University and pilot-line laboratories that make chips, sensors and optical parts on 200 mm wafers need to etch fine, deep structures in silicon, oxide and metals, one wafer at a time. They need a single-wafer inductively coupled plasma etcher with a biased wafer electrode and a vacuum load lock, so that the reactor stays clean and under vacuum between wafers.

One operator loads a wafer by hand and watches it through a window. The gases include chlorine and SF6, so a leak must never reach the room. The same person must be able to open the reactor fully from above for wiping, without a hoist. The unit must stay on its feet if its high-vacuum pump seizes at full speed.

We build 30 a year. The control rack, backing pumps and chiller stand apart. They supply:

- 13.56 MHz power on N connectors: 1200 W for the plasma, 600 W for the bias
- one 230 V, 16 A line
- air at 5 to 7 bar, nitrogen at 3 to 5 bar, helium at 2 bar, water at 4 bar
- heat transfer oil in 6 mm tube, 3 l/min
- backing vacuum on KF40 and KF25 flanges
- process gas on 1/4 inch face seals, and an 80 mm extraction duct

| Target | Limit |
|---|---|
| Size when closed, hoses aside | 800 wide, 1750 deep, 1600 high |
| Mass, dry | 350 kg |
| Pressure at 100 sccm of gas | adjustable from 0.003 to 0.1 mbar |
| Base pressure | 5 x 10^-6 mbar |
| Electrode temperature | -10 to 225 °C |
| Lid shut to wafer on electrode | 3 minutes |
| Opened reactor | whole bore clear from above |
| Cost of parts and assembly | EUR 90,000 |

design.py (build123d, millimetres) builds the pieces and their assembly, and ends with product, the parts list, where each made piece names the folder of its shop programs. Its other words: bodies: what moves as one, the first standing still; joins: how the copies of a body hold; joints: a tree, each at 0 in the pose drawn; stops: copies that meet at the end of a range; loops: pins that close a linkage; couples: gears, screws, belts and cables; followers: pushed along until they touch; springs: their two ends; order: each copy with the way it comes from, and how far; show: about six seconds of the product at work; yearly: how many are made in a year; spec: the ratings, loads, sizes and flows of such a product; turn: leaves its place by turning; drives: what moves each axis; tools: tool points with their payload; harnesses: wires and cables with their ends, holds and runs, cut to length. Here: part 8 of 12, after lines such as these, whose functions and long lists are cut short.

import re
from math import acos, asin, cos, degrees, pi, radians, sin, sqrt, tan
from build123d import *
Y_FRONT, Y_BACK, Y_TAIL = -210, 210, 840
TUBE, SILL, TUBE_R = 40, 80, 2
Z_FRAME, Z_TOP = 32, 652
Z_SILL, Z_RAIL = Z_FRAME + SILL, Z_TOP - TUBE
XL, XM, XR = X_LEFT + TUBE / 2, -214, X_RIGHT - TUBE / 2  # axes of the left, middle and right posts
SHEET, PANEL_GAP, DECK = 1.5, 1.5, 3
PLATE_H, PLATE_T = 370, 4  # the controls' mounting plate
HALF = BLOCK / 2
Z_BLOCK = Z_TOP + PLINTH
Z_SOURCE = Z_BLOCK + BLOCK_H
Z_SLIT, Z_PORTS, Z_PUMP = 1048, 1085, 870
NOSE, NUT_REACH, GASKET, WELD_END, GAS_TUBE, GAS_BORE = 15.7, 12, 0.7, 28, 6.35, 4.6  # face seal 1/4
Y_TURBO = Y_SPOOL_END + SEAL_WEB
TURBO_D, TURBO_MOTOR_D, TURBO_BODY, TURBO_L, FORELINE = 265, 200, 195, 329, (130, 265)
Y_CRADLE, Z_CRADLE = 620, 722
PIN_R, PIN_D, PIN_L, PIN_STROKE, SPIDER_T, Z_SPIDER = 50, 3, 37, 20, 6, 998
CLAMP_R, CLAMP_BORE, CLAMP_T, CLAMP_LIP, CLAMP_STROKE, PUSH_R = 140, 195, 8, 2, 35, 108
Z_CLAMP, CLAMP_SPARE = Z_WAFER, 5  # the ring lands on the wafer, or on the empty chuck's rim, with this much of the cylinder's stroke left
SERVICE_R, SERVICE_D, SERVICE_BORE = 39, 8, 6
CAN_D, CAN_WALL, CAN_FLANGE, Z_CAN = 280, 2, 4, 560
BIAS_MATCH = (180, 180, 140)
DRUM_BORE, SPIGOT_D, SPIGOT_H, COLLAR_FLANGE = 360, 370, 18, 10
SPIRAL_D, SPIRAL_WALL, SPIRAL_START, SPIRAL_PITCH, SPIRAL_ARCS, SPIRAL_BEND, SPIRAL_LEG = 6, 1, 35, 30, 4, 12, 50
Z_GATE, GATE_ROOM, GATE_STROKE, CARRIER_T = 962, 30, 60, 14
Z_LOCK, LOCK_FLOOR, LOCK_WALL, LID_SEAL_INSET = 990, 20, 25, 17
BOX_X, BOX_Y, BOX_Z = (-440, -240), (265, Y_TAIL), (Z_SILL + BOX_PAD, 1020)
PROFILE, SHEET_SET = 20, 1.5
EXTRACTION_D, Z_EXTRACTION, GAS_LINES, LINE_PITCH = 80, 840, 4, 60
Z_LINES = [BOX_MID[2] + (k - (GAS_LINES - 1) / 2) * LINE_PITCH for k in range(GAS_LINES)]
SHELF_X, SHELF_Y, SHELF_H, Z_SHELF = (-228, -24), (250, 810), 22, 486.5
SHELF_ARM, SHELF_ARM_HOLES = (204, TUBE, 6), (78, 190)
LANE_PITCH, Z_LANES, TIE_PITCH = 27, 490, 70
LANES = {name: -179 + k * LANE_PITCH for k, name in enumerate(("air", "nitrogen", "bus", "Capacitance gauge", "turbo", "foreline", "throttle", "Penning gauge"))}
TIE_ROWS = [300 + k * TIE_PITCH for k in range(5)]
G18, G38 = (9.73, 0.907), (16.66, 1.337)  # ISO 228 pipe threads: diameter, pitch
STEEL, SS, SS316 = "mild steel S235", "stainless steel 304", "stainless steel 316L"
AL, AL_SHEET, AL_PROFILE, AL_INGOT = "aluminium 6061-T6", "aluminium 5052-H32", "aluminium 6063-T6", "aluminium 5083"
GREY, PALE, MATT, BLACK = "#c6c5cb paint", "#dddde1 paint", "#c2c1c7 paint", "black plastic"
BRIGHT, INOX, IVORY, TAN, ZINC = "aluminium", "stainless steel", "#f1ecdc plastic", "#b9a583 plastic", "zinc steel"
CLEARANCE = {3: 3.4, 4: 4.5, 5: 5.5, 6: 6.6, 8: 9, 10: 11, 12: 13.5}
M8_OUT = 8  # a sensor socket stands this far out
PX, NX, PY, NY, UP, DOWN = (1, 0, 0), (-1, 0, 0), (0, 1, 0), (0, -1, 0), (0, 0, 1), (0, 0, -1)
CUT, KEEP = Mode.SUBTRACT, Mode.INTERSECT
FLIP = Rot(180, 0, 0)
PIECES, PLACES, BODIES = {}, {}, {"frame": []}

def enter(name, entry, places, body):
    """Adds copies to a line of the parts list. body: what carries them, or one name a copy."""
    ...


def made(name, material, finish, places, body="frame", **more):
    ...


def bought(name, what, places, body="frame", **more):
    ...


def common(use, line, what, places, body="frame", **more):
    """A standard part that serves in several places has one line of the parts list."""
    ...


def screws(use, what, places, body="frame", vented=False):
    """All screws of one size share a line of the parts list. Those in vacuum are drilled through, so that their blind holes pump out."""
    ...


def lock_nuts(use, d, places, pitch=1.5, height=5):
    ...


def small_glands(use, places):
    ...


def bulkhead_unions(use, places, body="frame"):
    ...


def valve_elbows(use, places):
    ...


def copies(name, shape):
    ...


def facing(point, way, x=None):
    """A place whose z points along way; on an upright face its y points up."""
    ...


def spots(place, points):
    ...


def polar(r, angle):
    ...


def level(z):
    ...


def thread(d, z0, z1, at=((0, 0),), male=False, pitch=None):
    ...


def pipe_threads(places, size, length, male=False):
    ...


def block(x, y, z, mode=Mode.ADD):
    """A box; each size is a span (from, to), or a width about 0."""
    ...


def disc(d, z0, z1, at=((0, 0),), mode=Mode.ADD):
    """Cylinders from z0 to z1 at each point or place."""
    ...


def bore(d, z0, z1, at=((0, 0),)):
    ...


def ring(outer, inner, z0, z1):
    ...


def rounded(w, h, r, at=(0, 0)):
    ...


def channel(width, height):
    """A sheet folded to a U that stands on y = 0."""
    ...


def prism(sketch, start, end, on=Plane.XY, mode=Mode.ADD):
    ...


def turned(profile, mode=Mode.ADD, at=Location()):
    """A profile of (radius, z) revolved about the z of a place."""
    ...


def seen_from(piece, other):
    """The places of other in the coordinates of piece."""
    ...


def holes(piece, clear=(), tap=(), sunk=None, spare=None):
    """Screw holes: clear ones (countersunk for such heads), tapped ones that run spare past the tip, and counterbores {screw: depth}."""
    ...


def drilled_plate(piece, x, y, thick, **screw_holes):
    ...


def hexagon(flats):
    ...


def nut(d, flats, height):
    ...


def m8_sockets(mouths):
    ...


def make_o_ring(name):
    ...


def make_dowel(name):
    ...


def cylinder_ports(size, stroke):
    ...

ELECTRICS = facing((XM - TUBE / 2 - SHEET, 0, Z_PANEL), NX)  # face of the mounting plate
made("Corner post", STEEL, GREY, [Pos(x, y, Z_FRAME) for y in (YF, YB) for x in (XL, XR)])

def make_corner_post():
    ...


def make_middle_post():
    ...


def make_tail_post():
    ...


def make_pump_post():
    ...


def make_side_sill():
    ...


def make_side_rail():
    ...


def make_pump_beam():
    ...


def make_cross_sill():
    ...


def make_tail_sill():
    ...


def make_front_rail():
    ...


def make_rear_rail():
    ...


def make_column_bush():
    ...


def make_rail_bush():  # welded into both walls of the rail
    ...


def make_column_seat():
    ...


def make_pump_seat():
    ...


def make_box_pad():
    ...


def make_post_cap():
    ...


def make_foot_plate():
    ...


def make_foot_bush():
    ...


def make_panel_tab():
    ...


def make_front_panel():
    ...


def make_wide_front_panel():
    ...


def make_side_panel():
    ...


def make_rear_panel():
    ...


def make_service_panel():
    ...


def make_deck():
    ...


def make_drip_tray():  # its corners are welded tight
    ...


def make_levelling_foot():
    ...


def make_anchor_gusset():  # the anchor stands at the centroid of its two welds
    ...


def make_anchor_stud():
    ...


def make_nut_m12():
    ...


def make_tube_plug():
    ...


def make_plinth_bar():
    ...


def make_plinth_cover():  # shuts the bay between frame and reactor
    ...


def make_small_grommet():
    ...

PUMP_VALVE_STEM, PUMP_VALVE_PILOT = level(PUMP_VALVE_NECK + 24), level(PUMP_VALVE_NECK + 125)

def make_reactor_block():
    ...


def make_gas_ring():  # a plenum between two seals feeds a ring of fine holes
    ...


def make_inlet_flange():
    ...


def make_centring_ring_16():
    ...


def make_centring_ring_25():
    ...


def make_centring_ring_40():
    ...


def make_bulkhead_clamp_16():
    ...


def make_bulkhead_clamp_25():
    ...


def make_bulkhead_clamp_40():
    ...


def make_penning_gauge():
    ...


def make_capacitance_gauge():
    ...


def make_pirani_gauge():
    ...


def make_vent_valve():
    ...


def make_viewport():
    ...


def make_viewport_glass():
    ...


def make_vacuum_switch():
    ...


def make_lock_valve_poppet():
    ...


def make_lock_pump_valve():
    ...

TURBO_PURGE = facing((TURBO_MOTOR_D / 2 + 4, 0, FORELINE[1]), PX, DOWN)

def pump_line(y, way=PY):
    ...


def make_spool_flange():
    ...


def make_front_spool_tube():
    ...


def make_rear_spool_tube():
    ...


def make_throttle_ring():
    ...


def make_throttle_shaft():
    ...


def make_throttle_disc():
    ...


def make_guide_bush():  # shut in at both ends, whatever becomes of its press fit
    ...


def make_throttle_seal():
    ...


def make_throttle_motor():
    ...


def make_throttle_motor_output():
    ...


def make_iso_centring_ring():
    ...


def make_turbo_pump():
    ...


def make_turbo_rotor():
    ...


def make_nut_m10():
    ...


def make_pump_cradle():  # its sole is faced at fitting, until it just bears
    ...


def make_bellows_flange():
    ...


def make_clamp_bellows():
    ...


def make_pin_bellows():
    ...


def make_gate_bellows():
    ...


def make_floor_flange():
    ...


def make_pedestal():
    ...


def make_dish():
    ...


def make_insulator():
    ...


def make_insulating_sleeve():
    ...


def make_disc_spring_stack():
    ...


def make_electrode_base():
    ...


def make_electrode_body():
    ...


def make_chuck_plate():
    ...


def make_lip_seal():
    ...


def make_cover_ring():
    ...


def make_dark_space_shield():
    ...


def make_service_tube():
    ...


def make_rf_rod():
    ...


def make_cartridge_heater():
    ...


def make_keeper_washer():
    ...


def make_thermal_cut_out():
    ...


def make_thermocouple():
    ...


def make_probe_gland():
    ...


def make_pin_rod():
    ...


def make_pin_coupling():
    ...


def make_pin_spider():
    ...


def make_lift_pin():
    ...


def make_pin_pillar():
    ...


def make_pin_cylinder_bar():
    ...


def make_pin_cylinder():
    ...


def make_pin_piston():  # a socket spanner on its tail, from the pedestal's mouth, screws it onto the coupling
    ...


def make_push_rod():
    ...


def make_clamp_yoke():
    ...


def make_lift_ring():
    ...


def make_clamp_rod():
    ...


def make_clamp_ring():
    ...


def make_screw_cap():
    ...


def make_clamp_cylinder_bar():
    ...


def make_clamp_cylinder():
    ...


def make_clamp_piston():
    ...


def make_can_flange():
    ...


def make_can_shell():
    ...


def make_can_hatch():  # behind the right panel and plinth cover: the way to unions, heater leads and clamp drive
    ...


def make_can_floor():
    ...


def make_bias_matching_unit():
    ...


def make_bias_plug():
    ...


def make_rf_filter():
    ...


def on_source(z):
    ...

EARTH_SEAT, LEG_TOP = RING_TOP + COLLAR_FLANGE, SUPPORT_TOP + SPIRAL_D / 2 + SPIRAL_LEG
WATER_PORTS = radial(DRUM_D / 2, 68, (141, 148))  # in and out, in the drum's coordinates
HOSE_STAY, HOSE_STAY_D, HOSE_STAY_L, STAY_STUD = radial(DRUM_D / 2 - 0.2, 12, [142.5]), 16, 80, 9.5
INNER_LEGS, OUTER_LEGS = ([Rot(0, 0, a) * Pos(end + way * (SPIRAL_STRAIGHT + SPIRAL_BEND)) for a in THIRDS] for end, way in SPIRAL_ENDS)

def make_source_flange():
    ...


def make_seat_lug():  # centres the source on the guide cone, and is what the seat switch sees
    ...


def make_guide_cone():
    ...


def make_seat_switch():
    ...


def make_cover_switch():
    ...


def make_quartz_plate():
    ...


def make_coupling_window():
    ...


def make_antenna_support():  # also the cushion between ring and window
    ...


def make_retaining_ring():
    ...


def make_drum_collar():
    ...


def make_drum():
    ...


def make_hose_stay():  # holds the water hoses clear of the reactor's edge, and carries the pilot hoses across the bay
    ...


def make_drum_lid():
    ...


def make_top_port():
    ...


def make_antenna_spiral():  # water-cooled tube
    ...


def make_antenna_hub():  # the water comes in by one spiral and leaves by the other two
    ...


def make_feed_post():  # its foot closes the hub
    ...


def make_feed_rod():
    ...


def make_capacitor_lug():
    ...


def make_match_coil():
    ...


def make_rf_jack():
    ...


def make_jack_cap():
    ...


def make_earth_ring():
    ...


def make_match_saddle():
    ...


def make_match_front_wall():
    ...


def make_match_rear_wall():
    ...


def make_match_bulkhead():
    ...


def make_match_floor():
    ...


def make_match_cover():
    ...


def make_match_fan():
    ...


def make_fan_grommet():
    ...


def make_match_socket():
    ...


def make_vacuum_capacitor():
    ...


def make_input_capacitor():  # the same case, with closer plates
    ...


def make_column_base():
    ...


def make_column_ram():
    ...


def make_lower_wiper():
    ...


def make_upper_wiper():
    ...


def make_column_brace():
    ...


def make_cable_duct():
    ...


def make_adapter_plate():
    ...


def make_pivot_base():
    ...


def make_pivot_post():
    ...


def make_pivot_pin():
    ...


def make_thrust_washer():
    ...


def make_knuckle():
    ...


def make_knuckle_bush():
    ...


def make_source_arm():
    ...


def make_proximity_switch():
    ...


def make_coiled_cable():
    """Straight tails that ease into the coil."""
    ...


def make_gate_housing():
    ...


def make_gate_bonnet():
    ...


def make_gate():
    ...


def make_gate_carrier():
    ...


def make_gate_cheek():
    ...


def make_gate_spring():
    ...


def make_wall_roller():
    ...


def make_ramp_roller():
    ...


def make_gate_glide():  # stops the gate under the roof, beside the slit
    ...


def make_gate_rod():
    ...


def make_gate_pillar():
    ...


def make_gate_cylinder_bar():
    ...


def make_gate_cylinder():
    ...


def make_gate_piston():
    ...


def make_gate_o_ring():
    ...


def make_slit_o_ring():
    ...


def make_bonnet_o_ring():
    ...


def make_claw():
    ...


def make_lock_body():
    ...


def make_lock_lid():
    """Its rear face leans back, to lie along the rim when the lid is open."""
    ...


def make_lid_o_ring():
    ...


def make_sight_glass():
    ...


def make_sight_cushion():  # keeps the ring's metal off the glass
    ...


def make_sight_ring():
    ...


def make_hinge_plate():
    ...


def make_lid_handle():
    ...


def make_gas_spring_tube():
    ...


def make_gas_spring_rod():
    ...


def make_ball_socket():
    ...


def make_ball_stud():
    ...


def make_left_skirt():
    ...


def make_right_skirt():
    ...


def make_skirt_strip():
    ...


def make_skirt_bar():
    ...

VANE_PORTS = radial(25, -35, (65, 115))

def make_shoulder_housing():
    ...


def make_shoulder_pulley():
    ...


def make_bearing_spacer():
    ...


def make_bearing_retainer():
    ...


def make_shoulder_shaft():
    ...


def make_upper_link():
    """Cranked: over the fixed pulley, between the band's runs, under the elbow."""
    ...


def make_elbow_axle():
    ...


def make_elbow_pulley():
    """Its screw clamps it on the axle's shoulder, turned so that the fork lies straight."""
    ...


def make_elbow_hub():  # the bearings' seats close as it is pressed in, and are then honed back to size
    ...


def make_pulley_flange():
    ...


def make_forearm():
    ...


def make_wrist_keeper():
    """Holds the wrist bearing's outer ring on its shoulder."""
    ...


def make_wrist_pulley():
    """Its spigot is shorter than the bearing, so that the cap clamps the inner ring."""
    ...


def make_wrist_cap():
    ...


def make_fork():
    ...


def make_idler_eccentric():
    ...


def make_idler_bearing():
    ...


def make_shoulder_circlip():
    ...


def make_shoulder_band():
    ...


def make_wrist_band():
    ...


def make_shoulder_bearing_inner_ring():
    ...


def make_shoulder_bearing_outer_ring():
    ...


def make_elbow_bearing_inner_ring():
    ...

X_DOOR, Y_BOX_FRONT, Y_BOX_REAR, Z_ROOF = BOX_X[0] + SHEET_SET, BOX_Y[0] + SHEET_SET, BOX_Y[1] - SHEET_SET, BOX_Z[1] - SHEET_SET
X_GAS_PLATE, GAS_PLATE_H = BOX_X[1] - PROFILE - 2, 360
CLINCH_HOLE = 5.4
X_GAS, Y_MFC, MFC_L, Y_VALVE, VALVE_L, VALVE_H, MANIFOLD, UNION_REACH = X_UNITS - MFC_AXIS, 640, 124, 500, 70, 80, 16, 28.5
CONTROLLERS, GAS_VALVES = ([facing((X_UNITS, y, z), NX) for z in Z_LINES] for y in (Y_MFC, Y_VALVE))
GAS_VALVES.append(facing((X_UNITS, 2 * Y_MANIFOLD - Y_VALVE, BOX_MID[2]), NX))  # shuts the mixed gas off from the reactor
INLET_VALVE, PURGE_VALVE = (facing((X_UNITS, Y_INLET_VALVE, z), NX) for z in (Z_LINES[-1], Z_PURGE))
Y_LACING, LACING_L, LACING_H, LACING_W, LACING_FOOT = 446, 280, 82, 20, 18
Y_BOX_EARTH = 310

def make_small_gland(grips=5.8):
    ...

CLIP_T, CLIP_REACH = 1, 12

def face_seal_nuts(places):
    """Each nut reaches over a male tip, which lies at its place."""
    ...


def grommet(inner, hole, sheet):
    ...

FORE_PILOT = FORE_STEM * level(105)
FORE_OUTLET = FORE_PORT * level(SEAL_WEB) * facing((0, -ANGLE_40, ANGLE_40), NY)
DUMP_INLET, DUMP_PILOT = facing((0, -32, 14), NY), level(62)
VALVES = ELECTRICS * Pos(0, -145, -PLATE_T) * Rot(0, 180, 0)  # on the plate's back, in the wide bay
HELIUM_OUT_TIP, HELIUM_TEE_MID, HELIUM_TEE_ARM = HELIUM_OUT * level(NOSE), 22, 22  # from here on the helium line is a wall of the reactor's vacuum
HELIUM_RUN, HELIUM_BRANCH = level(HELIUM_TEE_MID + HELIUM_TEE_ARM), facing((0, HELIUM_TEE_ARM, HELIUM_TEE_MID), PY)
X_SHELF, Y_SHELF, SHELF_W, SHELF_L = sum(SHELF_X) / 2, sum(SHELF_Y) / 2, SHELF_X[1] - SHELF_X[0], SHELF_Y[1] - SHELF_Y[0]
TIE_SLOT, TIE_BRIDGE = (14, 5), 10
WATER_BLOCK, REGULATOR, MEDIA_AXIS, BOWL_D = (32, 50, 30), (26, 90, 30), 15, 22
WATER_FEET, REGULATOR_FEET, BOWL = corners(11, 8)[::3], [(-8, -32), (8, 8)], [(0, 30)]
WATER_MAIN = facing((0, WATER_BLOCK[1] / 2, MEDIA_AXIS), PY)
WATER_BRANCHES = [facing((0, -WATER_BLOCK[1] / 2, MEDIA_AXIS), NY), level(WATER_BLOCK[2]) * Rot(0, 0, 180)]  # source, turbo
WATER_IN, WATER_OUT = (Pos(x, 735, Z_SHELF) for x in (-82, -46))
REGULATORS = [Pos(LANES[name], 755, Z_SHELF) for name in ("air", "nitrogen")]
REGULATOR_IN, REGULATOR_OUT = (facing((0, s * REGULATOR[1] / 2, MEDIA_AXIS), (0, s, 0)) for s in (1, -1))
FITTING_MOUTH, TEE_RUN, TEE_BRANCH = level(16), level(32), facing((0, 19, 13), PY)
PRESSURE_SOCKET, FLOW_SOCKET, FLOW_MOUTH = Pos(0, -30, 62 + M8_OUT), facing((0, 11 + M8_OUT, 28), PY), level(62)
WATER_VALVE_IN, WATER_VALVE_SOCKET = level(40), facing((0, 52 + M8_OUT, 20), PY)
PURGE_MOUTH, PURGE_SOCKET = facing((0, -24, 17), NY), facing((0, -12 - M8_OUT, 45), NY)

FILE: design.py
bought("Hose nipple", "hose nipple G3/8 for a bore of 10, with sealing ring", [PLACES["Water valve"][0] * WATER_VALVE_IN, WATER_OUT * WATER_MAIN],
       material="brass", finish="brass", grams=28, threads=pipe_threads([Location()], G38, 9, True))
bought("Flow sensor", "reed flow sensor 1.5 l/min, 24 V, G1/8 with sealing ring, push-in for hose 6", [WATER_OUT * p for p in WATER_BRANCHES],
       material="PBT-GF30", finish="#2f5f9e plastic", grams=40, threads=pipe_threads([Location()], G18, 6, True))
bought("Regulator", "filter regulator G1/8, 0.5 to 8 bar, with pressure sensor 24 V", REGULATORS, material=AL, finish="#6d7f99 paint", grams=190,
       threads=pipe_threads([REGULATOR_IN, REGULATOR_OUT], G18, 8) + thread(4, 0, 8, REGULATOR_FEET))
bought("Hose fitting", "push-in fitting G1/8 with sealing ring, for hose 6", [*[WATER_IN * p for p in WATER_BRANCHES], *[r * REGULATOR_IN for r in REGULATORS]],
       material="brass", finish="chrome", grams=9, threads=pipe_threads([Location()], G18, 6, True))
bought("Sealing gas valve", "purge and vent valve G1/8, two solenoids with orifices for 20 and 5000 sccm, normally closed, 24 V 2 W each", PLACES["Turbo pump"][0] * TURBO_PURGE,
       material=AL, finish="#30343b paint", grams=150, threads=pipe_threads([Location()], G18, 6, True))
screws("Shelf screw", "ISO7380 M5x10", [arm * Pos(x, 0, SHELF_ARM[2] + SHEET) for arm in PLACES["Shelf arm"] for x in SHELF_ARM_HOLES])
screws("Water block screw", "ISO7380 M4x10", [p * level(-SHEET) * FLIP for at in PLACES["Water block"] for p in spots(at, WATER_FEET)])
screws("Regulator screw", "ISO7380 M4x8", [p * level(-SHEET) * FLIP for at in REGULATORS for p in spots(at, REGULATOR_FEET)])


def make_shelf_arm():
    return drilled_plate("Shelf arm", (0, SHELF_ARM[0]), *SHELF_ARM[1:], tap=["Shelf screw"])


def make_shelf():
    lanes = [x - X_SHELF for x in LANES.values() if x < SHELF_X[1]]
    with BuildPart() as p:
        prism(channel(SHELF_W, SHELF_H), -SHELF_L / 2, SHELF_L / 2, Plane.XZ)
        with BuildSketch():  # a bridge for a cable tie between each two slots
            with Locations(*[(x, y - Y_SHELF) for x in lanes for y in TIE_ROWS]), GridLocations(TIE_BRIDGE + TIE_SLOT[1], 0, 2, 1):
                SlotOverall(*TIE_SLOT, rotation=90)
        extrude(amount=SHEET, mode=CUT)
        bore(BOWL_D + 2, -SHEET, 0, [at * Pos(*BOWL[0]) for at in seen_from("Shelf", "Regulator")])
        bore(16, -10, 10, [seen_from("Shelf", "Hose tee")[0] * TEE_BRANCH])
        holes("Shelf", clear=["Shelf screw", "Water block screw", "Regulator screw"])
        bore(CLINCH_HOLE, 0, SHEET, seen_from("Shelf", "Sensor box nut"))
    return p.part


def make_water_block():
    width, length, height = WATER_BLOCK
    with BuildPart() as p:
        block(width, length, (0, height))
        bore(8, -length, 0, [WATER_MAIN])
        bore(6, MEDIA_AXIS, height)
        bore(G38[0], -13, 0, [WATER_MAIN])
        bore(G18[0], -9, 0, WATER_BRANCHES)
        holes("Water block", tap=["Water block screw"])
    return p.part


def pipe_stud(size, length, flats):
    """A male pipe thread under its hexagon."""
    disc(size[0], -length, 0)
    prism(hexagon(flats), 0, 5)


def push_in(mouth):
    """The collet end of a fitting for hose 6."""
    disc(12, -13, 0, [mouth])
    bore(6, -11, 0, [mouth])


def make_water_valve():
    length = WATER_VALVE_IN.position.Z
    with BuildPart() as p:
        pipe_stud(G38, 9, 22)
        prism(rounded(26, 26, 3), 5, length)
        disc(28, -48, -M8_OUT, [WATER_VALVE_SOCKET])
        m8_sockets([WATER_VALVE_SOCKET])
        bore(G38[0], -11, 0, [WATER_VALVE_IN])
        bore(8, -9, length)
    return p.part


def make_hose_nipple():
    with BuildPart() as p:
        pipe_stud(G38, 9, 19)
        turned([(0, 5), (5, 5), *[corner for z in (12, 18, 24) for corner in ((5, z), (5.6, z))], (4.7, 30), (0, 30)])
        bore(8, -9, 30)
    return p.part


def make_flow_sensor():
    with BuildPart() as p:
        pipe_stud(G18, 6, 14)
        prism(rounded(22, 22, 3), 5, 50)
        push_in(FLOW_MOUTH)
        m8_sockets([FLOW_SOCKET])
        bore(4, -6, FLOW_MOUTH.position.Z)
    return p.part


def make_regulator():
    width, length, height = REGULATOR
    sensor = PRESSURE_SOCKET.position
    with BuildPart() as p:
        prism(rounded(width, length, 2), 0, height)
        turned([(0, 0), (BOWL_D / 2, 0), (BOWL_D / 2, -50, 6), (3, -50), (3, -58), (0, -58)], at=Pos(*BOWL[0]))  # filter bowl with its drain
        turned([(0, height), (9, height), (9, 48), (12, 48), (11, 70, 2), (0, 70)])  # setting knob, pressed down to lock
        prism(rounded(width - 2, 26, 3, (0, sensor.Y)), height, sensor.Z - M8_OUT)
        m8_sockets([PRESSURE_SOCKET])
        bore(4, -length, 0, [REGULATOR_IN])
        bore(G18[0], -8, 0, [REGULATOR_IN, REGULATOR_OUT])
        bore(4, 0, 8, REGULATOR_FEET)
    return p.part


def make_hose_fitting():
    with BuildPart() as p:
        pipe_stud(G18, 6, 13)
        push_in(FITTING_MOUTH)
        bore(4, -6, 6)
    return p.part


def make_hose_tee():
    with BuildPart() as p:
        pipe_stud(G18, 6, 13)
        disc(10, 5, 6)
        block(13, 13, (6, 20))
        for mouth in (TEE_RUN, TEE_BRANCH):
            push_in(mouth)
        bore(4.4, -6, TEE_RUN.position.Z)
        bore(4, -TEE_BRANCH.position.Y, 0, [TEE_BRANCH])
    return p.part


def make_sealing_gas_valve():
    with BuildPart() as p:
        pipe_stud(G18, 6, 14)
        prism(rounded(24, 48, 2, (0, 12)), 5, 60)
        push_in(PURGE_MOUTH)
        m8_sockets([PURGE_SOCKET])
        bore(2, -6, PURGE_MOUTH.position.Z + 2)
        bore(2, PURGE_MOUTH.position.Y, 0, [PURGE_MOUTH])
    return p.part


# ======================================================================== Fittings, glands and clips
def swivelled(port, way):
    """An elbow in its port, its outlet as near to way as it turns."""
    axis = port.z_axis.direction
    return Plane(port.position, Vector(way) - axis * axis.dot(Vector(way)), axis).location


AIR_DRIVES = {  # the unit, its ports, the way its hoses leave, its valve
    "pins": ("Pin cylinder", cylinder_ports(16, PIN_STROKE), (-2, 0, -3), 8),
    "clamp": ("Clamp cylinder", cylinder_ports(25, CLAMP_STROKE + CLAMP_SPARE), (-4, 0, -1), 9),
    "gate": ("Gate cylinder", cylinder_ports(32, GATE_STROKE), NX, 0),
    "arm": ("Arm actuator", VANE_PORTS, DOWN, 1),
}
AIR_ELBOWS = {drive: [swivelled(PLACES[unit][0] * p, way) for p in ports] for drive, (unit, ports, way, _) in AIR_DRIVES.items()}
ELBOW_MOUTH = facing((14, 0, 10), PX)
BUNDLE_D, WATER_PAIR_D, WATER_CLIPS_ON = 10, 12, ["frame"] * 4 + ["source"]
GLAND = facing((-360, Y_BACK - SHEET, 570), NY)
CABLE_GLANDS, SENSOR_GLANDS = ({name: facing((LANES[name], Y_BACK, Z_LANES), PY) for name in names}
                               for names in (("turbo", "throttle"), ("Capacitance gauge", "Penning gauge", "bus")))
Z_COOLANT = 220  # lower than every socket on the panel; drips fall into the tray
SERVICES = {name: facing((LANES[name], Y_BACK, Z_LANES), PY) for name in ("air", "nitrogen")}
OIL_PORTS = [facing((x, Y_BACK, Z_COOLANT), PY) for x in (-15, 20)]
OIL_THREAD, OIL_HOLE, OIL_BUSH_D, OIL_BUSH_T, OIL_BUSH_SPIGOT = 12, 16, 24, 4, 0.7  # two bushes keep each bulkhead's heat off the panel
DRUM_PORTS = [PLACES["Drum"][0] * p for p in WATER_PORTS]
TUBE_ENDS = {"Antenna union": [on_source(LEG_TOP) * leg for leg in OUTER_LEGS], "Electrode union": [p * FLIP for p in PLACES["Service tube"]]}
UNION_MOUTH, BULKHEAD_MOUTH, BULKHEAD_OUTSIDE = level(18), FLIP * level(20), level(8)
HOSE_TEES = {"air": REGULATORS[0] * REGULATOR_OUT * Rot(0, 0, 180), "nitrogen": REGULATORS[1] * REGULATOR_OUT,
             "water": DRUM_PORTS[1] * BULKHEAD_MOUTH * Rot(0, 0, -90)}
TIE_H, GAUGE_TIES = 5, (1000, 860, 720)
GUARDS_D, GUARD_TIES = 10, (1060, 915, 770)
X_BOX_BACK, Y_BOX_INSIDE, X_PLATE_BACK, BIAS_SIDE, Z_BIAS = BOX_X[1] - SHEET_SET - SHEET, Y_BOX_FRONT + SHEET, ELECTRICS.position.X + PLATE_T, BIAS_MATCH[0] / 2, Z_CAN - BIAS_MATCH[2]
TIE_SEATS = {  # the mounts on each copy: place, the way its face looks, the way the bundle runs
    "Box back sheet-1": {name: ((X_BOX_BACK, y, z), NX, way) for name, y, z, way in (
        ("box earth low", Y_BOX_EARTH, 215, UP), ("box earth high", Y_BOX_EARTH, 315, UP),
        ("riser", 355, 800, UP), ("corner", 400, 905, (0, 1, 1)), ("beacon", 505, 945, PY), ("roof", 625, 945, PY))},
    "Box front sheet-1": {"door": ((-325, Y_BOX_INSIDE, 865), PY, (-2, 0, 1)), "pilots": ((-335, Y_BOX_INSIDE, 570), PY, UP)},
    "Deck-1": {"gas box": ((-328, 88, Z_TOP), DOWN, (-1, 1, 0)), "guards rear": ((-270, 105, Z_TOP), DOWN, PY), "guards front": ((-270, 15, Z_TOP), DOWN, PY)},
    "Rear rail-1": {"guards rail": ((-205, Y_BACK, Z_RAIL + TUBE / 2), PY, (1, 0, 4))},
    "Gas plate-1": {name: ((X_GAS_PLATE, y, z), NX, way) for name, y, z, way in (
        ("box air", 533, 425, PY), ("chlorine 0", 500, 402, PY), ("chlorine 1", 620, 402, PY), ("chlorine 2", 745, 415, (0, 2, 1)))},
    "Box rear sheet-1": {f"chlorine {k}": ((x, Y_BOX_REAR - SHEET, z), NY, (-1, 0, 2)) for k, x, z in ((3, -305, 490), (4, -350, 585))},
    "Lacing bar-1": {**{f"controller {k}": ((X_GAS_PLATE - LACING_H, Y_LACING, z + 36), NX, UP) for k, z in enumerate(Z_LINES[:-1], 1)},
                     **{f"gas valve {k}": ((X_GAS_PLATE - LACING_H + SHEET, Y_LACING, z - 38), PX, UP) for k, z in enumerate(Z_LINES[1:], 2)}},
    "Mounting plate-1": {"earth": ((ELECTRICS.position.X, 152, 232), NX, UP), **{name: ((X_PLATE_BACK, y, z), PX, way) for name, y, z, way in (
        ("valves high", -140, 500, UP), ("valves middle", -145, 410, UP), ("valves low", -150, 310, UP), ("rack high", 56, 528, UP), ("rack low", 122, 462, (0, -3, 1)),
        ("air high", 150, 410, UP), ("air low", 150, 290, UP), ("pilot air", -6, 385, UP), ("bay bus", 93, 537, UP))}},
    "Side rail-3": {name: ((XM, y, Z_RAIL), DOWN, PX) for name, y in (
        ("reactor earth", 140), ("heater", 115), ("turbo", 90), ("throttle", 10), ("thermocouple", -15), ("shelf bus", -40), ("lock bus", -65), ("home", -117))},
    "Can floor-1": {"probe can": ((-125, -10, Z_CAN), DOWN, (2, 1, 0))},
    "Bias matching unit-1": {
        "helium control": ((-76, 78, Z_BIAS), DOWN, PX), "pilot left": ((-78, 5, Z_BIAS), DOWN, PX), "pilot right": ((55, -35, Z_BIAS), DOWN, (2, -1, 0)), "pilot side": ((BIAS_SIDE, -65, 470), PX, UP),
        "Penning gauge": ((-54, BIAS_SIDE, 468), PY, (2, 0, 1)), "Capacitance gauge": ((-76, BIAS_SIDE, 445), PY, UP), "pilot rear": ((-30, BIAS_SIDE, 440), PY, UP),
        "nitrogen rear": ((-BIAS_SIDE, 60, 490), NX, PY), "nitrogen front": ((-BIAS_SIDE, -75, 500), NX, PY),
        "probe side": ((-BIAS_SIDE, 25, 535), NX, PY), "probe rear": ((-35, BIAS_SIDE, 530), PY, PX)},
    "Reactor block-1": {**{f"{side} {z}": ((x, HALF, z), PY, UP) for side, x in (("left", -170), ("right", 170)) for z in GAUGE_TIES},
                        **{f"guards {k}": ((-196, HALF, z), PY, UP) for k, z in enumerate(GUARD_TIES)}, "seat": ((-132, HALF, 1125), PY, (1, 0, 2)),
                        "home high": ((-HALF, -160, 995), NX, (0, 1, 2)), "bus front": ((-140, -HALF, 700), NY, UP), "nitrogen": ((-112, -HALF, 700), NY, UP)},
    "Lock body-1": {name: ((x, y, Z_LOCK), DOWN, way) for name, x, y, way in (
        ("vent 0", -100, -545, (-1, 2, 0)), ("vent 1", -140, -440, PY), ("vent 2", -145, -345, PY),
        ("lid 0", 160, -410, PY), ("lid 1", 140, -335, (-1, 1, 0)))},
    "Pump post-1": {"turbo post": ((-TUBE / 2, Y_CRADLE, 598), NX, (0, 1, 3)), "foreline post top": ((0, Y_CRADLE - TUBE / 2, 665), NY, (1, 0, 2))},
    "Pump cradle-1": {"foreline cradle": ((54, Y_CRADLE - 10, Z_CRADLE + 13), NY, (3, 0, 1))},
    "Turbo pump-1": {"foreline pump": ((pump_line(Y_TURBO + TURBO_BODY) * Pos(*polar(TURBO_MOTOR_D / 2 + 10, 225))).position, PY, (1, 0, 1))},
    "Shelf-1": {"throttle shelf": ((SHELF_X[1], TIE_ROWS[0], Z_SHELF + SHELF_H / 2), PX, PY)},
    "Drum-1": {"antenna water": ((*polar(DRUM_BORE / 2 - 0.25, 190), Z_SOURCE + 175), (*polar(-1, 190), 0), (*polar(1, 100), 0))},
    "Foreline valve-1": {"foreline body": ((FORE_OUTLET.position.X, FORE_OUTLET.position.Y - 30, Z_PUMP), NY, (1, 0, 1))},
}
TIE_MOUNTS = {name: facing(at, face, Vector(way).cross(Vector(face))) for on_seat in TIE_SEATS.values() for name, (at, face, way) in on_seat.items()}
VALVE_ELBOWS = [swivelled(PLACES[valve][0] * pilot, way) for valve, pilot, way in (
    ("Lock pump valve", PUMP_VALVE_PILOT, PY), ("Foreline valve", FORE_PILOT, NY), ("Helium dump valve", DUMP_PILOT, DOWN))]

for _drive in ("pins", "clamp"):  # these lie in the hot pedestal; their throttles are on the valve terminal
    common(f"{_drive} elbow", "Hot elbow", "stainless swivel elbow with FKM seals, for PTFE hose 4 at 10 bar and 150 C, thread 5", AIR_ELBOWS[_drive],
           material=SS316, finish=INOX, grams=10, threads=thread(5, 0, -4, male=True))
for _drive in ("gate", "arm"):
    common(f"{_drive} elbow", "Air elbow", "push-in swivel elbow with exhaust throttle and lock nut, for hose 4, thread 5", AIR_ELBOWS[_drive],
           material="brass", finish="chrome", grams=12, threads=thread(5, 0, -4, male=True))
valve_elbows("Gas valve elbow", [swivelled(v * level(VALVE_H), way) for v, way in zip((*GAS_VALVES, INLET_VALVE, PURGE_VALVE), (*[NY] * GAS_LINES, DOWN, (0, 1, -1), (0, 1, -1)))])
valve_elbows("Vacuum valve elbow", VALVE_ELBOWS)
bought("Tie mount", "self-adhesive cable tie mount 19 x 19", TIE_MOUNTS.values(), ["source" if name in TIE_SEATS["Drum-1"] else "frame" for name in TIE_MOUNTS],
       material="PA6", finish="white plastic", grams=1)
bought("Hose clip", "P-clip 10", [facing((-80, Y_FRONT, Z_BLOCK + 28), NY), *spots(VALVES, [(-77, 220), (27, 220)])], material="PA6", finish=BLACK, grams=1)
screws("Clip screw", "ISO7380 M4x8", [p * level(2 * CLIP_T) for p in PLACES["Hose clip"]])
bought("Water clip", "P-clip 12", [facing((-HALF, y, z), NX) * Rot(0, 0, 180) * Pos(-CLIP_REACH, 0) for y, z in ((190, 740), (165, 870), (135, 1000), (45, 1000))]
       + [PLACES["Hose stay"][0] * level(HOSE_STAY_L)], WATER_CLIPS_ON, material="PA6", finish=BLACK, grams=1)
screws("Water clip screw", "ISO7380 M4x8", [p * level(2 * CLIP_T) for p in PLACES["Water clip"]], WATER_CLIPS_ON)
bought("Hose tee", "swivel run tee G1/8 with sealing ring, push-in for hose 6", HOSE_TEES.values(), ["frame"] * 2 + ["source"],
       material="PVDF", finish="white plastic", grams=9, threads=pipe_threads([Location()], G18, 6, True))
bought("Return bulkhead", "push-in bulkhead for hose 6 with a female G1/8", DRUM_PORTS[1], "source", material="brass", finish="chrome", grams=26,
       threads=thread(14, 0, -20, male=True, pitch=1) + pipe_threads([BULKHEAD_MOUTH], G18, 8))
bought("Can grommet", "grommet 10 for a hole of 16", Pos(-45, 112, Z_CAN + CAN_FLANGE / 2), material="rubber EPDM", finish="black rubber", grams=2)
bought("Panel grommet", "grommet 10 for a hole of 16 in a wall of 1.5", facing((-280, Y_BACK - SHEET / 2, 560), NY), material="rubber EPDM", finish="black rubber", grams=2)
bought("Hose grommet", "grommet 6 for a hole of 12 in a wall of 4", spots(level(Z_CAN + CAN_FLANGE / 2), [(-50, -101), (-28, -101), (40, -101), (-100, -80)]), material="silicone", finish="black rubber", grams=1)
bought("Antenna union", "compression union 6 to 6", TUBE_ENDS["Antenna union"], "source", material="PVDF", finish="white plastic", grams=6)
bought("Electrode union", "double-ferrule union 8 to 6 with support sleeve, helium-tight, -50 to 300 C", TUBE_ENDS["Electrode union"], material=SS316, finish=INOX, grams=30)
bulkhead_unions("Hose bulkhead", [*SERVICES.values(), DRUM_PORTS[0]], ["frame"] * len(SERVICES) + ["source"])
lock_nuts("Hose bulkhead nut", 14, [p * level(-SHEET - 4) for p in SERVICES.values()], 1, 4)
bought("Oil bulkhead", "double-ferrule bulkhead union 6 with support sleeves, -50 to 300 C", OIL_PORTS, material=SS316, finish=INOX, grams=40, threads=thread(OIL_THREAD, OIL_BUSH_T, -20, male=True, pitch=1.5))
made("Oil bush", "PEEK", TAN, [*OIL_PORTS, *[p * level(-SHEET) * FLIP for p in OIL_PORTS]])
lock_nuts("Oil bulkhead nut", OIL_THREAD, [p * level(-SHEET - OIL_BUSH_T) * FLIP for p in OIL_PORTS])
bought("Cable gland", "GLAND M16", CABLE_GLANDS.values(), finish=BLACK)
lock_nuts("Cable gland nut", 16, [g * level(-SHEET - 5) for g in CABLE_GLANDS.values()])
small_glands("Sensor gland", SENSOR_GLANDS.values())
enter("Hose gland", PIECES["Small gland"], facing((LANES["foreline"], Y_BACK, Z_LANES), PY), "frame")
lock_nuts("Sensor gland nut", 12, [g * level(-SHEET) * FLIP for g in (*SENSOR_GLANDS.values(), *PLACES["Hose gland"])])
bought("Conduit gland", "gland for corrugated conduit NW 10, thread 20 x 1.5", GLAND, material="PA6", finish=BLACK, grams=10, threads=thread(20, 0, -8, male=True, pitch=1.5))
bought("Gland nut", "lock nut M20 x 1.5", GLAND * level(-SHEET - 5), material="PA6", finish=BLACK, grams=2, threads=thread(20, 0, 5, pitch=1.5))


def make_valve_elbow():
    with BuildPart() as p:
        disc(5, -4, 0)
        prism(hexagon(8), 0, 4)
        turned([(0, 4), (4.5, 4), (4.5, 15, 2), (0, 15)])
        disc(8, -14, 0, [ELBOW_MOUTH])
        bore(4, -9, 0, [ELBOW_MOUTH])
        bore(2.5, -14, 0, [ELBOW_MOUTH])
        bore(2, -4, 11)
    return p.part


def make_air_elbow():  # its needle sets the drive's speed
    with BuildPart() as p:
        add(make_valve_elbow())
        prism(hexagon(7), 15, 17)
        disc(3, 17, 21)
        disc(6, 21, 25)
    return p.part


def make_hot_elbow():
    return make_valve_elbow()


def make_tie_mount():
    with BuildPart() as p:
        block(19, 19, (0, 1.5))
        block(6, 10, (0, TIE_H))
        block(6, 5, (1.5, TIE_H - 1.5), CUT)
    return p.part


def clip_eye(d):
    return facing((CLIP_REACH, 0, d / 2 + CLIP_T), PY)


def p_clip(d):
    with BuildPart() as p:
        block((-5, CLIP_REACH), 10, (0, 2 * CLIP_T))
        disc(d + 2 * CLIP_T, -5, 5, [clip_eye(d)])
        bore(d, -5, 5, [clip_eye(d)])
        bore(CLEARANCE[4], 0, 2 * CLIP_T)
    return p.part


def make_hose_clip():
    return p_clip(BUNDLE_D)


def make_water_clip():
    return p_clip(WATER_PAIR_D)


def make_can_grommet():
    return grommet(BUNDLE_D, 16, CAN_FLANGE)


def make_panel_grommet():
    return grommet(GUARDS_D, 16, SHEET)


def make_hose_grommet():
    return grommet(6, 12, CAN_FLANGE)


def tube_union(tube):
    with BuildPart() as p:
        disc(tube + 4, -14, 18)
        for z in (-14, 8):
            disc(tube + 7, z, z + 10)
        bore(tube, -14, 0)
        bore(4, 0, 4)
        bore(6, 4, 18)
    return p.part


def make_antenna_union():
    return tube_union(SPIRAL_D)


def make_electrode_union():
    return tube_union(SERVICE_D)

def make_bulkhead_union():
    with BuildPart() as p:
        prism(hexagon(17), 0, 4)
        ring(14, 6, -20, 8)
    return p.part


def make_oil_bulkhead():
    with BuildPart() as p:
        prism(hexagon(17), OIL_BUSH_T, OIL_BUSH_T + 5)
        prism(hexagon(14), OIL_BUSH_T + 8, OIL_BUSH_T + 20)
        ring(OIL_THREAD, 6, -20, OIL_BUSH_T + 20)
    return p.part


def make_oil_bush():
    with BuildPart() as p:
        disc(OIL_BUSH_D, 0, OIL_BUSH_T)
        ring(OIL_HOLE - 0.3, OIL_THREAD + 0.2, -OIL_BUSH_SPIGOT, OIL_BUSH_T)
    return p.part


def make_helium_tee():
    with BuildPart() as p:
        face_seal_nuts([Location()])  # face seal 1/4 female
        disc(8.9, GASKET, HELIUM_TEE_MID)
        block(14, 14, (HELIUM_TEE_MID - 7, HELIUM_TEE_MID + 7))
        for mouth in (HELIUM_RUN, HELIUM_BRANCH):
            disc(11, -HELIUM_TEE_ARM, 0, [mouth])
            prism(hexagon(14), -10, 0, Plane(mouth))
        bore(6, -13, 0, [HELIUM_RUN, HELIUM_BRANCH])
        bore(GAS_BORE, GASKET, HELIUM_TEE_MID + HELIUM_TEE_ARM)
        bore(4, -HELIUM_TEE_ARM, 0, [HELIUM_BRANCH])
    return p.part


def make_return_bulkhead():
    union = make_bulkhead_union()
    with BuildPart() as p:
        add(union)
        bore(G18[0], -8, 0, [BULKHEAD_MOUTH])
    return p.part


def make_lock_nut_m14():
    return nut(14, 17, 4)


def make_cable_gland():
    with BuildPart() as p:
        prism(hexagon(19), 0, 3.5)
        turned([(0, -8), (8, -8), (8, 0), (7.6, 0), (7.6, 5.5), (10.6, 5.5), (10.6, 19), (7.6, 25), (0, 25)])
        bore(7, -8, 25)
    return p.part


def make_lock_nut_m16():
    return nut(16, 22, 5)


def make_hose_gland():
    return make_small_gland(4)


def make_conduit_gland():
    with BuildPart() as p:
        prism(hexagon(24), 0, 3.5)
        turned([(0, -8), (10, -8), (10, 5.5), (12.5, 5.5), (12.5, 19), (9.5, 25), (0, 25)])
        bore(14, -8, 25)
    return p.part


def make_gland_nut():
    return nut(20, 26, 5)


# ======================================================================== Assembly
if __name__ == "__main__":
    assembly = Compound(children=[
        *copies("Corner post", make_corner_post()),  # Corner post
        *copies("Middle post", make_middle_post()),  # Middle post
        *copies("Tail post", make_tail_post()),  # Tail post
        *copies("Cross sill", make_cross_sill()),  # Cross sill
        *copies("Side sill", make_side_sill()),  # Side sill
        *copies("Tail sill", make_tail_sill()),  # Tail sill
        *copies("Front rail", make_front_rail()),  # Front rail
        *copies("Rear rail", make_rear_rail()),  # Rear rail
        *copies("Side rail", make_side_rail()),  # Side rail
        *copies("Pump beam", make_pump_beam()),  # Pump beam
        *copies("Pump post", make_pump_post()),  # Pump post
        *copies("Pump seat", make_pump_seat()),  # Pump seat
        *copies("Column seat", make_column_seat()),  # Column seat
        *copies("Column bush", make_column_bush()),  # Column bush
        *copies("Rail bush", make_rail_bush()),  # Rail bush
        *copies("Post cap", make_post_cap()),  # Post cap
        *copies("Foot plate", make_foot_plate()),  # Foot plate
        *copies("Foot bush", make_foot_bush()),  # Foot bush
        *copies("Box pad", make_box_pad()),  # Box pad
        *copies("Panel tab", make_panel_tab()),  # Panel tab
        *copies("Drip tray", make_drip_tray()),  # Drip tray
        *copies("Front panel", make_front_panel()),  # Front panel
        *copies("Wide front panel", make_wide_front_panel()),  # Wide front panel
        *copies("Rear panel", make_rear_panel()),  # Rear panel
        *copies("Service panel", make_service_panel()),  # Service panel
        *copies("Side panel", make_side_panel()),  # Side panel
        *copies("Deck", make_deck()),  # Deck
        *copies("Plinth bar", make_plinth_bar()),  # Plinth bar
        *copies("Plinth cover", make_plinth_cover()),  # Plinth cover
        *copies("Small grommet", make_small_grommet()),  # Small grommet
        *copies("Levelling foot", make_levelling_foot()),  # Levelling foot
        *copies("Anchor gusset", make_anchor_gusset()),  # Anchor gusset
        *copies("Anchor stud", make_anchor_stud()),  # Anchor stud
        *copies("Nut M12", make_nut_m12()),  # Nut M12
        *copies("Tube plug", make_tube_plug()),  # Tube plug
        *copies("Reactor block", make_reactor_block()),  # Reactor block
        *copies("Gas ring", make_gas_ring()),  # Gas ring
        *copies("Inlet flange", make_inlet_flange()),  # Inlet flange
        *copies("Inlet O-ring", make_o_ring("Inlet O-ring")),  # Inlet O-ring
        *copies("Source O-ring", make_o_ring("Source O-ring")),  # Source O-ring
        *copies("Lower gas O-ring", make_o_ring("Lower gas O-ring")),  # Lower gas O-ring
        *copies("Upper gas O-ring", make_o_ring("Upper gas O-ring")),  # Upper gas O-ring
        *copies("Centring ring 16", make_centring_ring_16()),  # Centring ring 16
        *copies("Bulkhead clamp 16", make_bulkhead_clamp_16()),  # Bulkhead clamp 16
        *copies("Centring ring 25", make_centring_ring_25()),  # Centring ring 25
        *copies("Bulkhead clamp 25", make_bulkhead_clamp_25()),  # Bulkhead clamp 25
        *copies("Centring ring 40", make_centring_ring_40()),  # Centring ring 40
        *copies("Bulkhead clamp 40", make_bulkhead_clamp_40()),  # Bulkhead clamp 40
        *copies("Viewport", make_viewport()),  # Viewport
        *copies("Penning gauge", make_penning_gauge()),  # Penning gauge
        *copies("Vacuum switch", make_vacuum_switch()),  # Vacuum switch
        *copies("Capacitance gauge", make_capacitance_gauge()),  # Capacitance gauge
        *copies("Pirani gauge", make_pirani_gauge()),  # Pirani gauge
        *copies("Vent valve", make_vent_valve()),  # Vent valve
        *copies("Lock pump valve", make_lock_pump_valve()),  # Lock pump valve
        *copies("Lock valve poppet", make_lock_valve_poppet()),  # Lock valve poppet
        *copies("Viewport glass", make_viewport_glass()),  # Viewport glass
        *copies("Spool flange", make_spool_flange()),  # Spool flange
        *copies("Front spool tube", make_front_spool_tube()),  # Front spool tube
        *copies("Rear spool tube", make_rear_spool_tube()),  # Rear spool tube
        *copies("Throttle ring", make_throttle_ring()),  # Throttle ring
        *copies("Throttle shaft", make_throttle_shaft()),  # Throttle shaft
        *copies("Throttle disc", make_throttle_disc()),  # Throttle disc
        *copies("Pump cradle", make_pump_cradle()),  # Pump cradle
        *copies("Throttle seal", make_throttle_seal()),  # Throttle seal
        *copies("Throttle motor", make_throttle_motor()),  # Throttle motor
        *copies("Throttle motor output", make_throttle_motor_output()),  # Throttle motor output
        *copies("ISO centring ring", make_iso_centring_ring()),  # ISO centring ring
        *copies("Turbo pump", make_turbo_pump()),  # Turbo pump
        *copies("Turbo rotor", make_turbo_rotor()),  # Turbo rotor
        *copies("Nut M10", make_nut_m10()),  # Nut M10
        *copies("Bellows flange", make_bellows_flange()),  # Bellows flange
        *copies("Guide bush", make_guide_bush()),  # Guide bush
        *copies("Clamp bellows", make_clamp_bellows()),  # Clamp bellows
        *copies("Pin bellows", make_pin_bellows()),  # Pin bellows
        *copies("Gate bellows", make_gate_bellows()),  # Gate bellows
        *copies("Bellows O-ring", make_o_ring("Bellows O-ring")),  # Bellows O-ring
        *copies("Floor flange", make_floor_flange()),  # Floor flange
        *copies("Pedestal", make_pedestal()),  # Pedestal
        *copies("Dish", make_dish()),  # Dish
        *copies("Insulator", make_insulator()),  # Insulator
        *copies("Electrode base", make_electrode_base()),  # Electrode base
        *copies("Electrode body", make_electrode_body()),  # Electrode body
        *copies("Chuck plate", make_chuck_plate()),  # Chuck plate
        *copies("Cover ring", make_cover_ring()),  # Cover ring
        *copies("Dark space shield", make_dark_space_shield()),  # Dark space shield
        *copies("Insulating sleeve", make_insulating_sleeve()),  # Insulating sleeve
        *copies("Disc spring stack", make_disc_spring_stack()),  # Disc spring stack
        *copies("Service tube", make_service_tube()),  # Service tube
        *copies("RF rod", make_rf_rod()),  # RF rod
        *copies("Lip seal", make_lip_seal()),  # Lip seal
        *copies("Cartridge heater", make_cartridge_heater()),  # Cartridge heater
        *copies("Thermocouple", make_thermocouple()),  # Thermocouple
        *copies("Probe gland", make_probe_gland()),  # Probe gland
        *copies("Dowel pin", make_dowel("Dowel pin")),  # Dowel pin
        *copies("Thermal cut-out", make_thermal_cut_out()),  # Thermal cut-out
        *copies("Keeper washer", make_keeper_washer()),  # Keeper washer
        *copies("Floor O-ring", make_o_ring("Floor O-ring")),  # Floor O-ring
        *copies("Pedestal O-ring", make_o_ring("Pedestal O-ring")),  # Pedestal O-ring
        *copies("Insulator O-ring", make_o_ring("Insulator O-ring")),  # Insulator O-ring
        *copies("Chuck O-ring", make_o_ring("Chuck O-ring")),  # Chuck O-ring
        *copies("Pin rod", make_pin_rod()),  # Pin rod
        *copies("Pin coupling", make_pin_coupling()),  # Pin coupling
        *copies("Pin spider", make_pin_spider()),  # Pin spider
        *copies("Spider guide", make_dowel("Spider guide")),  # Spider guide
        *copies("Lift pin", make_lift_pin()),  # Lift pin
        *copies("Pin pillar", make_pin_pillar()),  # Pin pillar
        *copies("Pin cylinder bar", make_pin_cylinder_bar()),  # Pin cylinder bar
        *copies("Pin cylinder", make_pin_cylinder()),  # Pin cylinder
        *copies("Pin piston", make_pin_piston()),  # Pin piston
        *copies("Push rod", make_push_rod()),  # Push rod
        *copies("Clamp yoke", make_clamp_yoke()),  # Clamp yoke
        *copies("Lift ring", make_lift_ring()),  # Lift ring
        *copies("Clamp rod", make_clamp_rod()),  # Clamp rod
        *copies("Clamp ring", make_clamp_ring()),  # Clamp ring
        *copies("Screw cap", make_screw_cap()),  # Screw cap
        *copies("Clamp cylinder bar", make_clamp_cylinder_bar()),  # Clamp cylinder bar
        *copies("Clamp cylinder", make_clamp_cylinder()),  # Clamp cylinder
        *copies("Clamp piston", make_clamp_piston()),  # Clamp piston
        *copies("Can flange", make_can_flange()),  # Can flange
        *copies("Can shell", make_can_shell()),  # Can shell
        *copies("Can floor", make_can_floor()),  # Can floor
        *copies("Can hatch", make_can_hatch()),  # Can hatch
        *copies("Bias matching unit", make_bias_matching_unit()),  # Bias matching unit
        *copies("RF filter", make_rf_filter()),  # RF filter
        *copies("Lock nut M16", make_lock_nut_m16()),  # Lock nut M16
        *copies("Bias plug", make_bias_plug()),  # Bias plug
        *copies("Source flange", make_source_flange()),  # Source flange
        *copies("Seat lug", make_seat_lug()),  # Seat lug
        *copies("Guide cone", make_guide_cone()),  # Guide cone
        *copies("Seat switch", make_seat_switch()),  # Seat switch
        *copies("Quartz plate", make_quartz_plate()),  # Quartz plate
        *copies("Coupling window", make_coupling_window()),  # Coupling window
        *copies("Antenna support", make_antenna_support()),  # Antenna support
        *copies("Retaining ring", make_retaining_ring()),  # Retaining ring
        *copies("Drum collar", make_drum_collar()),  # Drum collar
        *copies("Drum", make_drum()),  # Drum
        *copies("Hose stay", make_hose_stay()),  # Hose stay
        *copies("Drum lid", make_drum_lid()),  # Drum lid
        *copies("Top port", make_top_port()),  # Top port
        *copies("Antenna spiral", make_antenna_spiral()),  # Antenna spiral
        *copies("Antenna hub", make_antenna_hub()),  # Antenna hub
        *copies("Feed post", make_feed_post()),  # Feed post
        *copies("Earth ring", make_earth_ring()),  # Earth ring
        *copies("Window O-ring", make_o_ring("Window O-ring")),  # Window O-ring
        *copies("Match saddle", make_match_saddle()),  # Match saddle
        *copies("Match front wall", make_match_front_wall()),  # Match front wall
        *copies("Match rear wall", make_match_rear_wall()),  # Match rear wall
        *copies("Match bulkhead", make_match_bulkhead()),  # Match bulkhead
        *copies("Match floor", make_match_floor()),  # Match floor
        *copies("Match cover", make_match_cover()),  # Match cover
        *copies("Vacuum capacitor", make_vacuum_capacitor()),  # Vacuum capacitor
        *copies("Input capacitor", make_input_capacitor()),  # Input capacitor
        *copies("Capacitor lug", make_capacitor_lug()),  # Capacitor lug
        *copies("Match coil", make_match_coil()),  # Match coil
        *copies("Feed rod", make_feed_rod()),  # Feed rod
        *copies("RF jack", make_rf_jack()),  # RF jack
        *copies("Jack cap", make_jack_cap()),  # Jack cap
        *copies("Match fan", make_match_fan()),  # Match fan
        *copies("Fan grommet", make_fan_grommet()),  # Fan grommet
        *copies("Cover switch", make_cover_switch()),  # Cover switch
        *copies("Match socket", make_match_socket()),  # Match socket
        *copies("Column base", make_column_base()),  # Column base
        *copies("Lower wiper", make_lower_wiper()),  # Lower wiper
        *copies("Column ram", make_column_ram()),  # Column ram
        *copies("Upper wiper", make_upper_wiper()),  # Upper wiper
        *copies("Column brace", make_column_brace()),  # Column brace
        *copies("Cable duct", make_cable_duct()),  # Cable duct
        *copies("Adapter plate", make_adapter_plate()),  # Adapter plate
        *copies("Pivot base", make_pivot_base()),  # Pivot base
        *copies("Pivot post", make_pivot_post()),  # Pivot post
        *copies("Pivot pin", make_pivot_pin()),  # Pivot pin
        *copies("Thrust washer", make_thrust_washer()),  # Thrust washer
        *copies("Knuckle", make_knuckle()),  # Knuckle
        *copies("Knuckle bush", make_knuckle_bush()),  # Knuckle bush
        *copies("Source arm", make_source_arm()),  # Source arm
        *copies("Arm dowel", make_dowel("Arm dowel")),  # Arm dowel
        *copies("Coiled cable", make_coiled_cable()),  # Coiled cable
        *copies("Proximity switch", make_proximity_switch()),  # Proximity switch
        *copies("Gate housing", make_gate_housing()),  # Gate housing
        *copies("Gate bonnet", make_gate_bonnet()),  # Gate bonnet
        *copies("Gate carrier", make_gate_carrier()),  # Gate carrier
        *copies("Gate", make_gate()),  # Gate
        *copies("Gate cheek", make_gate_cheek()),  # Gate cheek
        *copies("Gate spring", make_gate_spring()),  # Gate spring
        *copies("Gate glide", make_gate_glide()),  # Gate glide
        *copies("Gate rod", make_gate_rod()),  # Gate rod
        *copies("Gate pillar", make_gate_pillar()),  # Gate pillar
        *copies("Gate cylinder bar", make_gate_cylinder_bar()),  # Gate cylinder bar
        *copies("Claw", make_claw()),  # Claw
        *copies("Gate cylinder", make_gate_cylinder()),  # Gate cylinder
        *copies("Gate piston", make_gate_piston()),  # Gate piston
        *copies("Gate axle", make_dowel("Gate axle")),  # Gate axle
        *copies("Wall roller", make_wall_roller()),  # Wall roller
        *copies("Ramp roller", make_ramp_roller()),  # Ramp roller
        *copies("Lock dowel", make_dowel("Lock dowel")),  # Lock dowel
        *copies("Gate O-ring", make_gate_o_ring()),  # Gate O-ring
        *copies("Slit O-ring", make_slit_o_ring()),  # Slit O-ring
        *copies("Bonnet O-ring", make_bonnet_o_ring()),  # Bonnet O-ring
        *copies("Lock body", make_lock_body()),  # Lock body
        *copies("Hinge plate", make_hinge_plate()),  # Hinge plate
        *copies("Lock lid", make_lock_lid()),  # Lock lid
        *copies("Sight glass", make_sight_glass()),  # Sight glass
        *copies("Sight cushion", make_sight_cushion()),  # Sight cushion
        *copies("Sight ring", make_sight_ring()),  # Sight ring
        *copies("Lid handle", make_lid_handle()),  # Lid handle
        *copies("Gas spring tube", make_gas_spring_tube()),  # Gas spring tube
        *copies("Gas spring rod", make_gas_spring_rod()),  # Gas spring rod
        *copies("Ball socket", make_ball_socket()),  # Ball socket
        *copies("Ball stud", make_ball_stud()),  # Ball stud
        *copies("Lid O-ring", make_lid_o_ring()),  # Lid O-ring
        *copies("Sight O-ring", make_o_ring("Sight O-ring")),  # Sight O-ring
        *copies("Left skirt", make_left_skirt()),  # Left skirt
        *copies("Right skirt", make_right_skirt()),  # Right skirt
        *copies("Skirt strip", make_skirt_strip()),  # Skirt strip
        *copies("Skirt bar", make_skirt_bar()),  # Skirt bar
        *copies("Shoulder housing", make_shoulder_housing()),  # Shoulder housing
        *copies("Shoulder pulley", make_shoulder_pulley()),  # Shoulder pulley
        *copies("Bearing spacer", make_bearing_spacer()),  # Bearing spacer
        *copies("Bearing retainer", make_bearing_retainer()),  # Bearing retainer
        *copies("Shoulder shaft", make_shoulder_shaft()),  # Shoulder shaft
        *copies("Upper link", make_upper_link()),  # Upper link
        *copies("Elbow axle", make_elbow_axle()),  # Elbow axle
        *copies("Elbow pulley", make_elbow_pulley()),  # Elbow pulley
        *copies("Elbow hub", make_elbow_hub()),  # Elbow hub
        *copies("Pulley flange", make_pulley_flange()),  # Pulley flange
        *copies("Forearm", make_forearm()),  # Forearm
        *copies("Wrist keeper", make_wrist_keeper()),  # Wrist keeper
        *copies("Wrist pulley", make_wrist_pulley()),  # Wrist pulley
        *copies("Wrist cap", make_wrist_cap()),  # Wrist cap
        *copies("Idler eccentric", make_idler_eccentric()),  # Idler eccentric
        *copies("Idler bearing", make_idler_bearing()),  # Idler bearing
        *copies("Shoulder circlip", make_shoulder_circlip()),  # Shoulder circlip
        *copies("Fork", make_fork()),  # Fork
        *copies("Shoulder band", make_shoulder_band()),  # Shoulder band
        *copies("Wrist band", make_wrist_band()),  # Wrist band
        *copies("Shoulder bearing inner ring", make_shoulder_bearing_inner_ring()),  # Shoulder bearing inner ring
        *copies("Shoulder bearing outer ring", make_shoulder_bearing_outer_ring()),  # Shoulder bearing outer ring
        *copies("Elbow bearing inner ring", make_elbow_bearing_inner_ring()),  # Elbow bearing inner ring
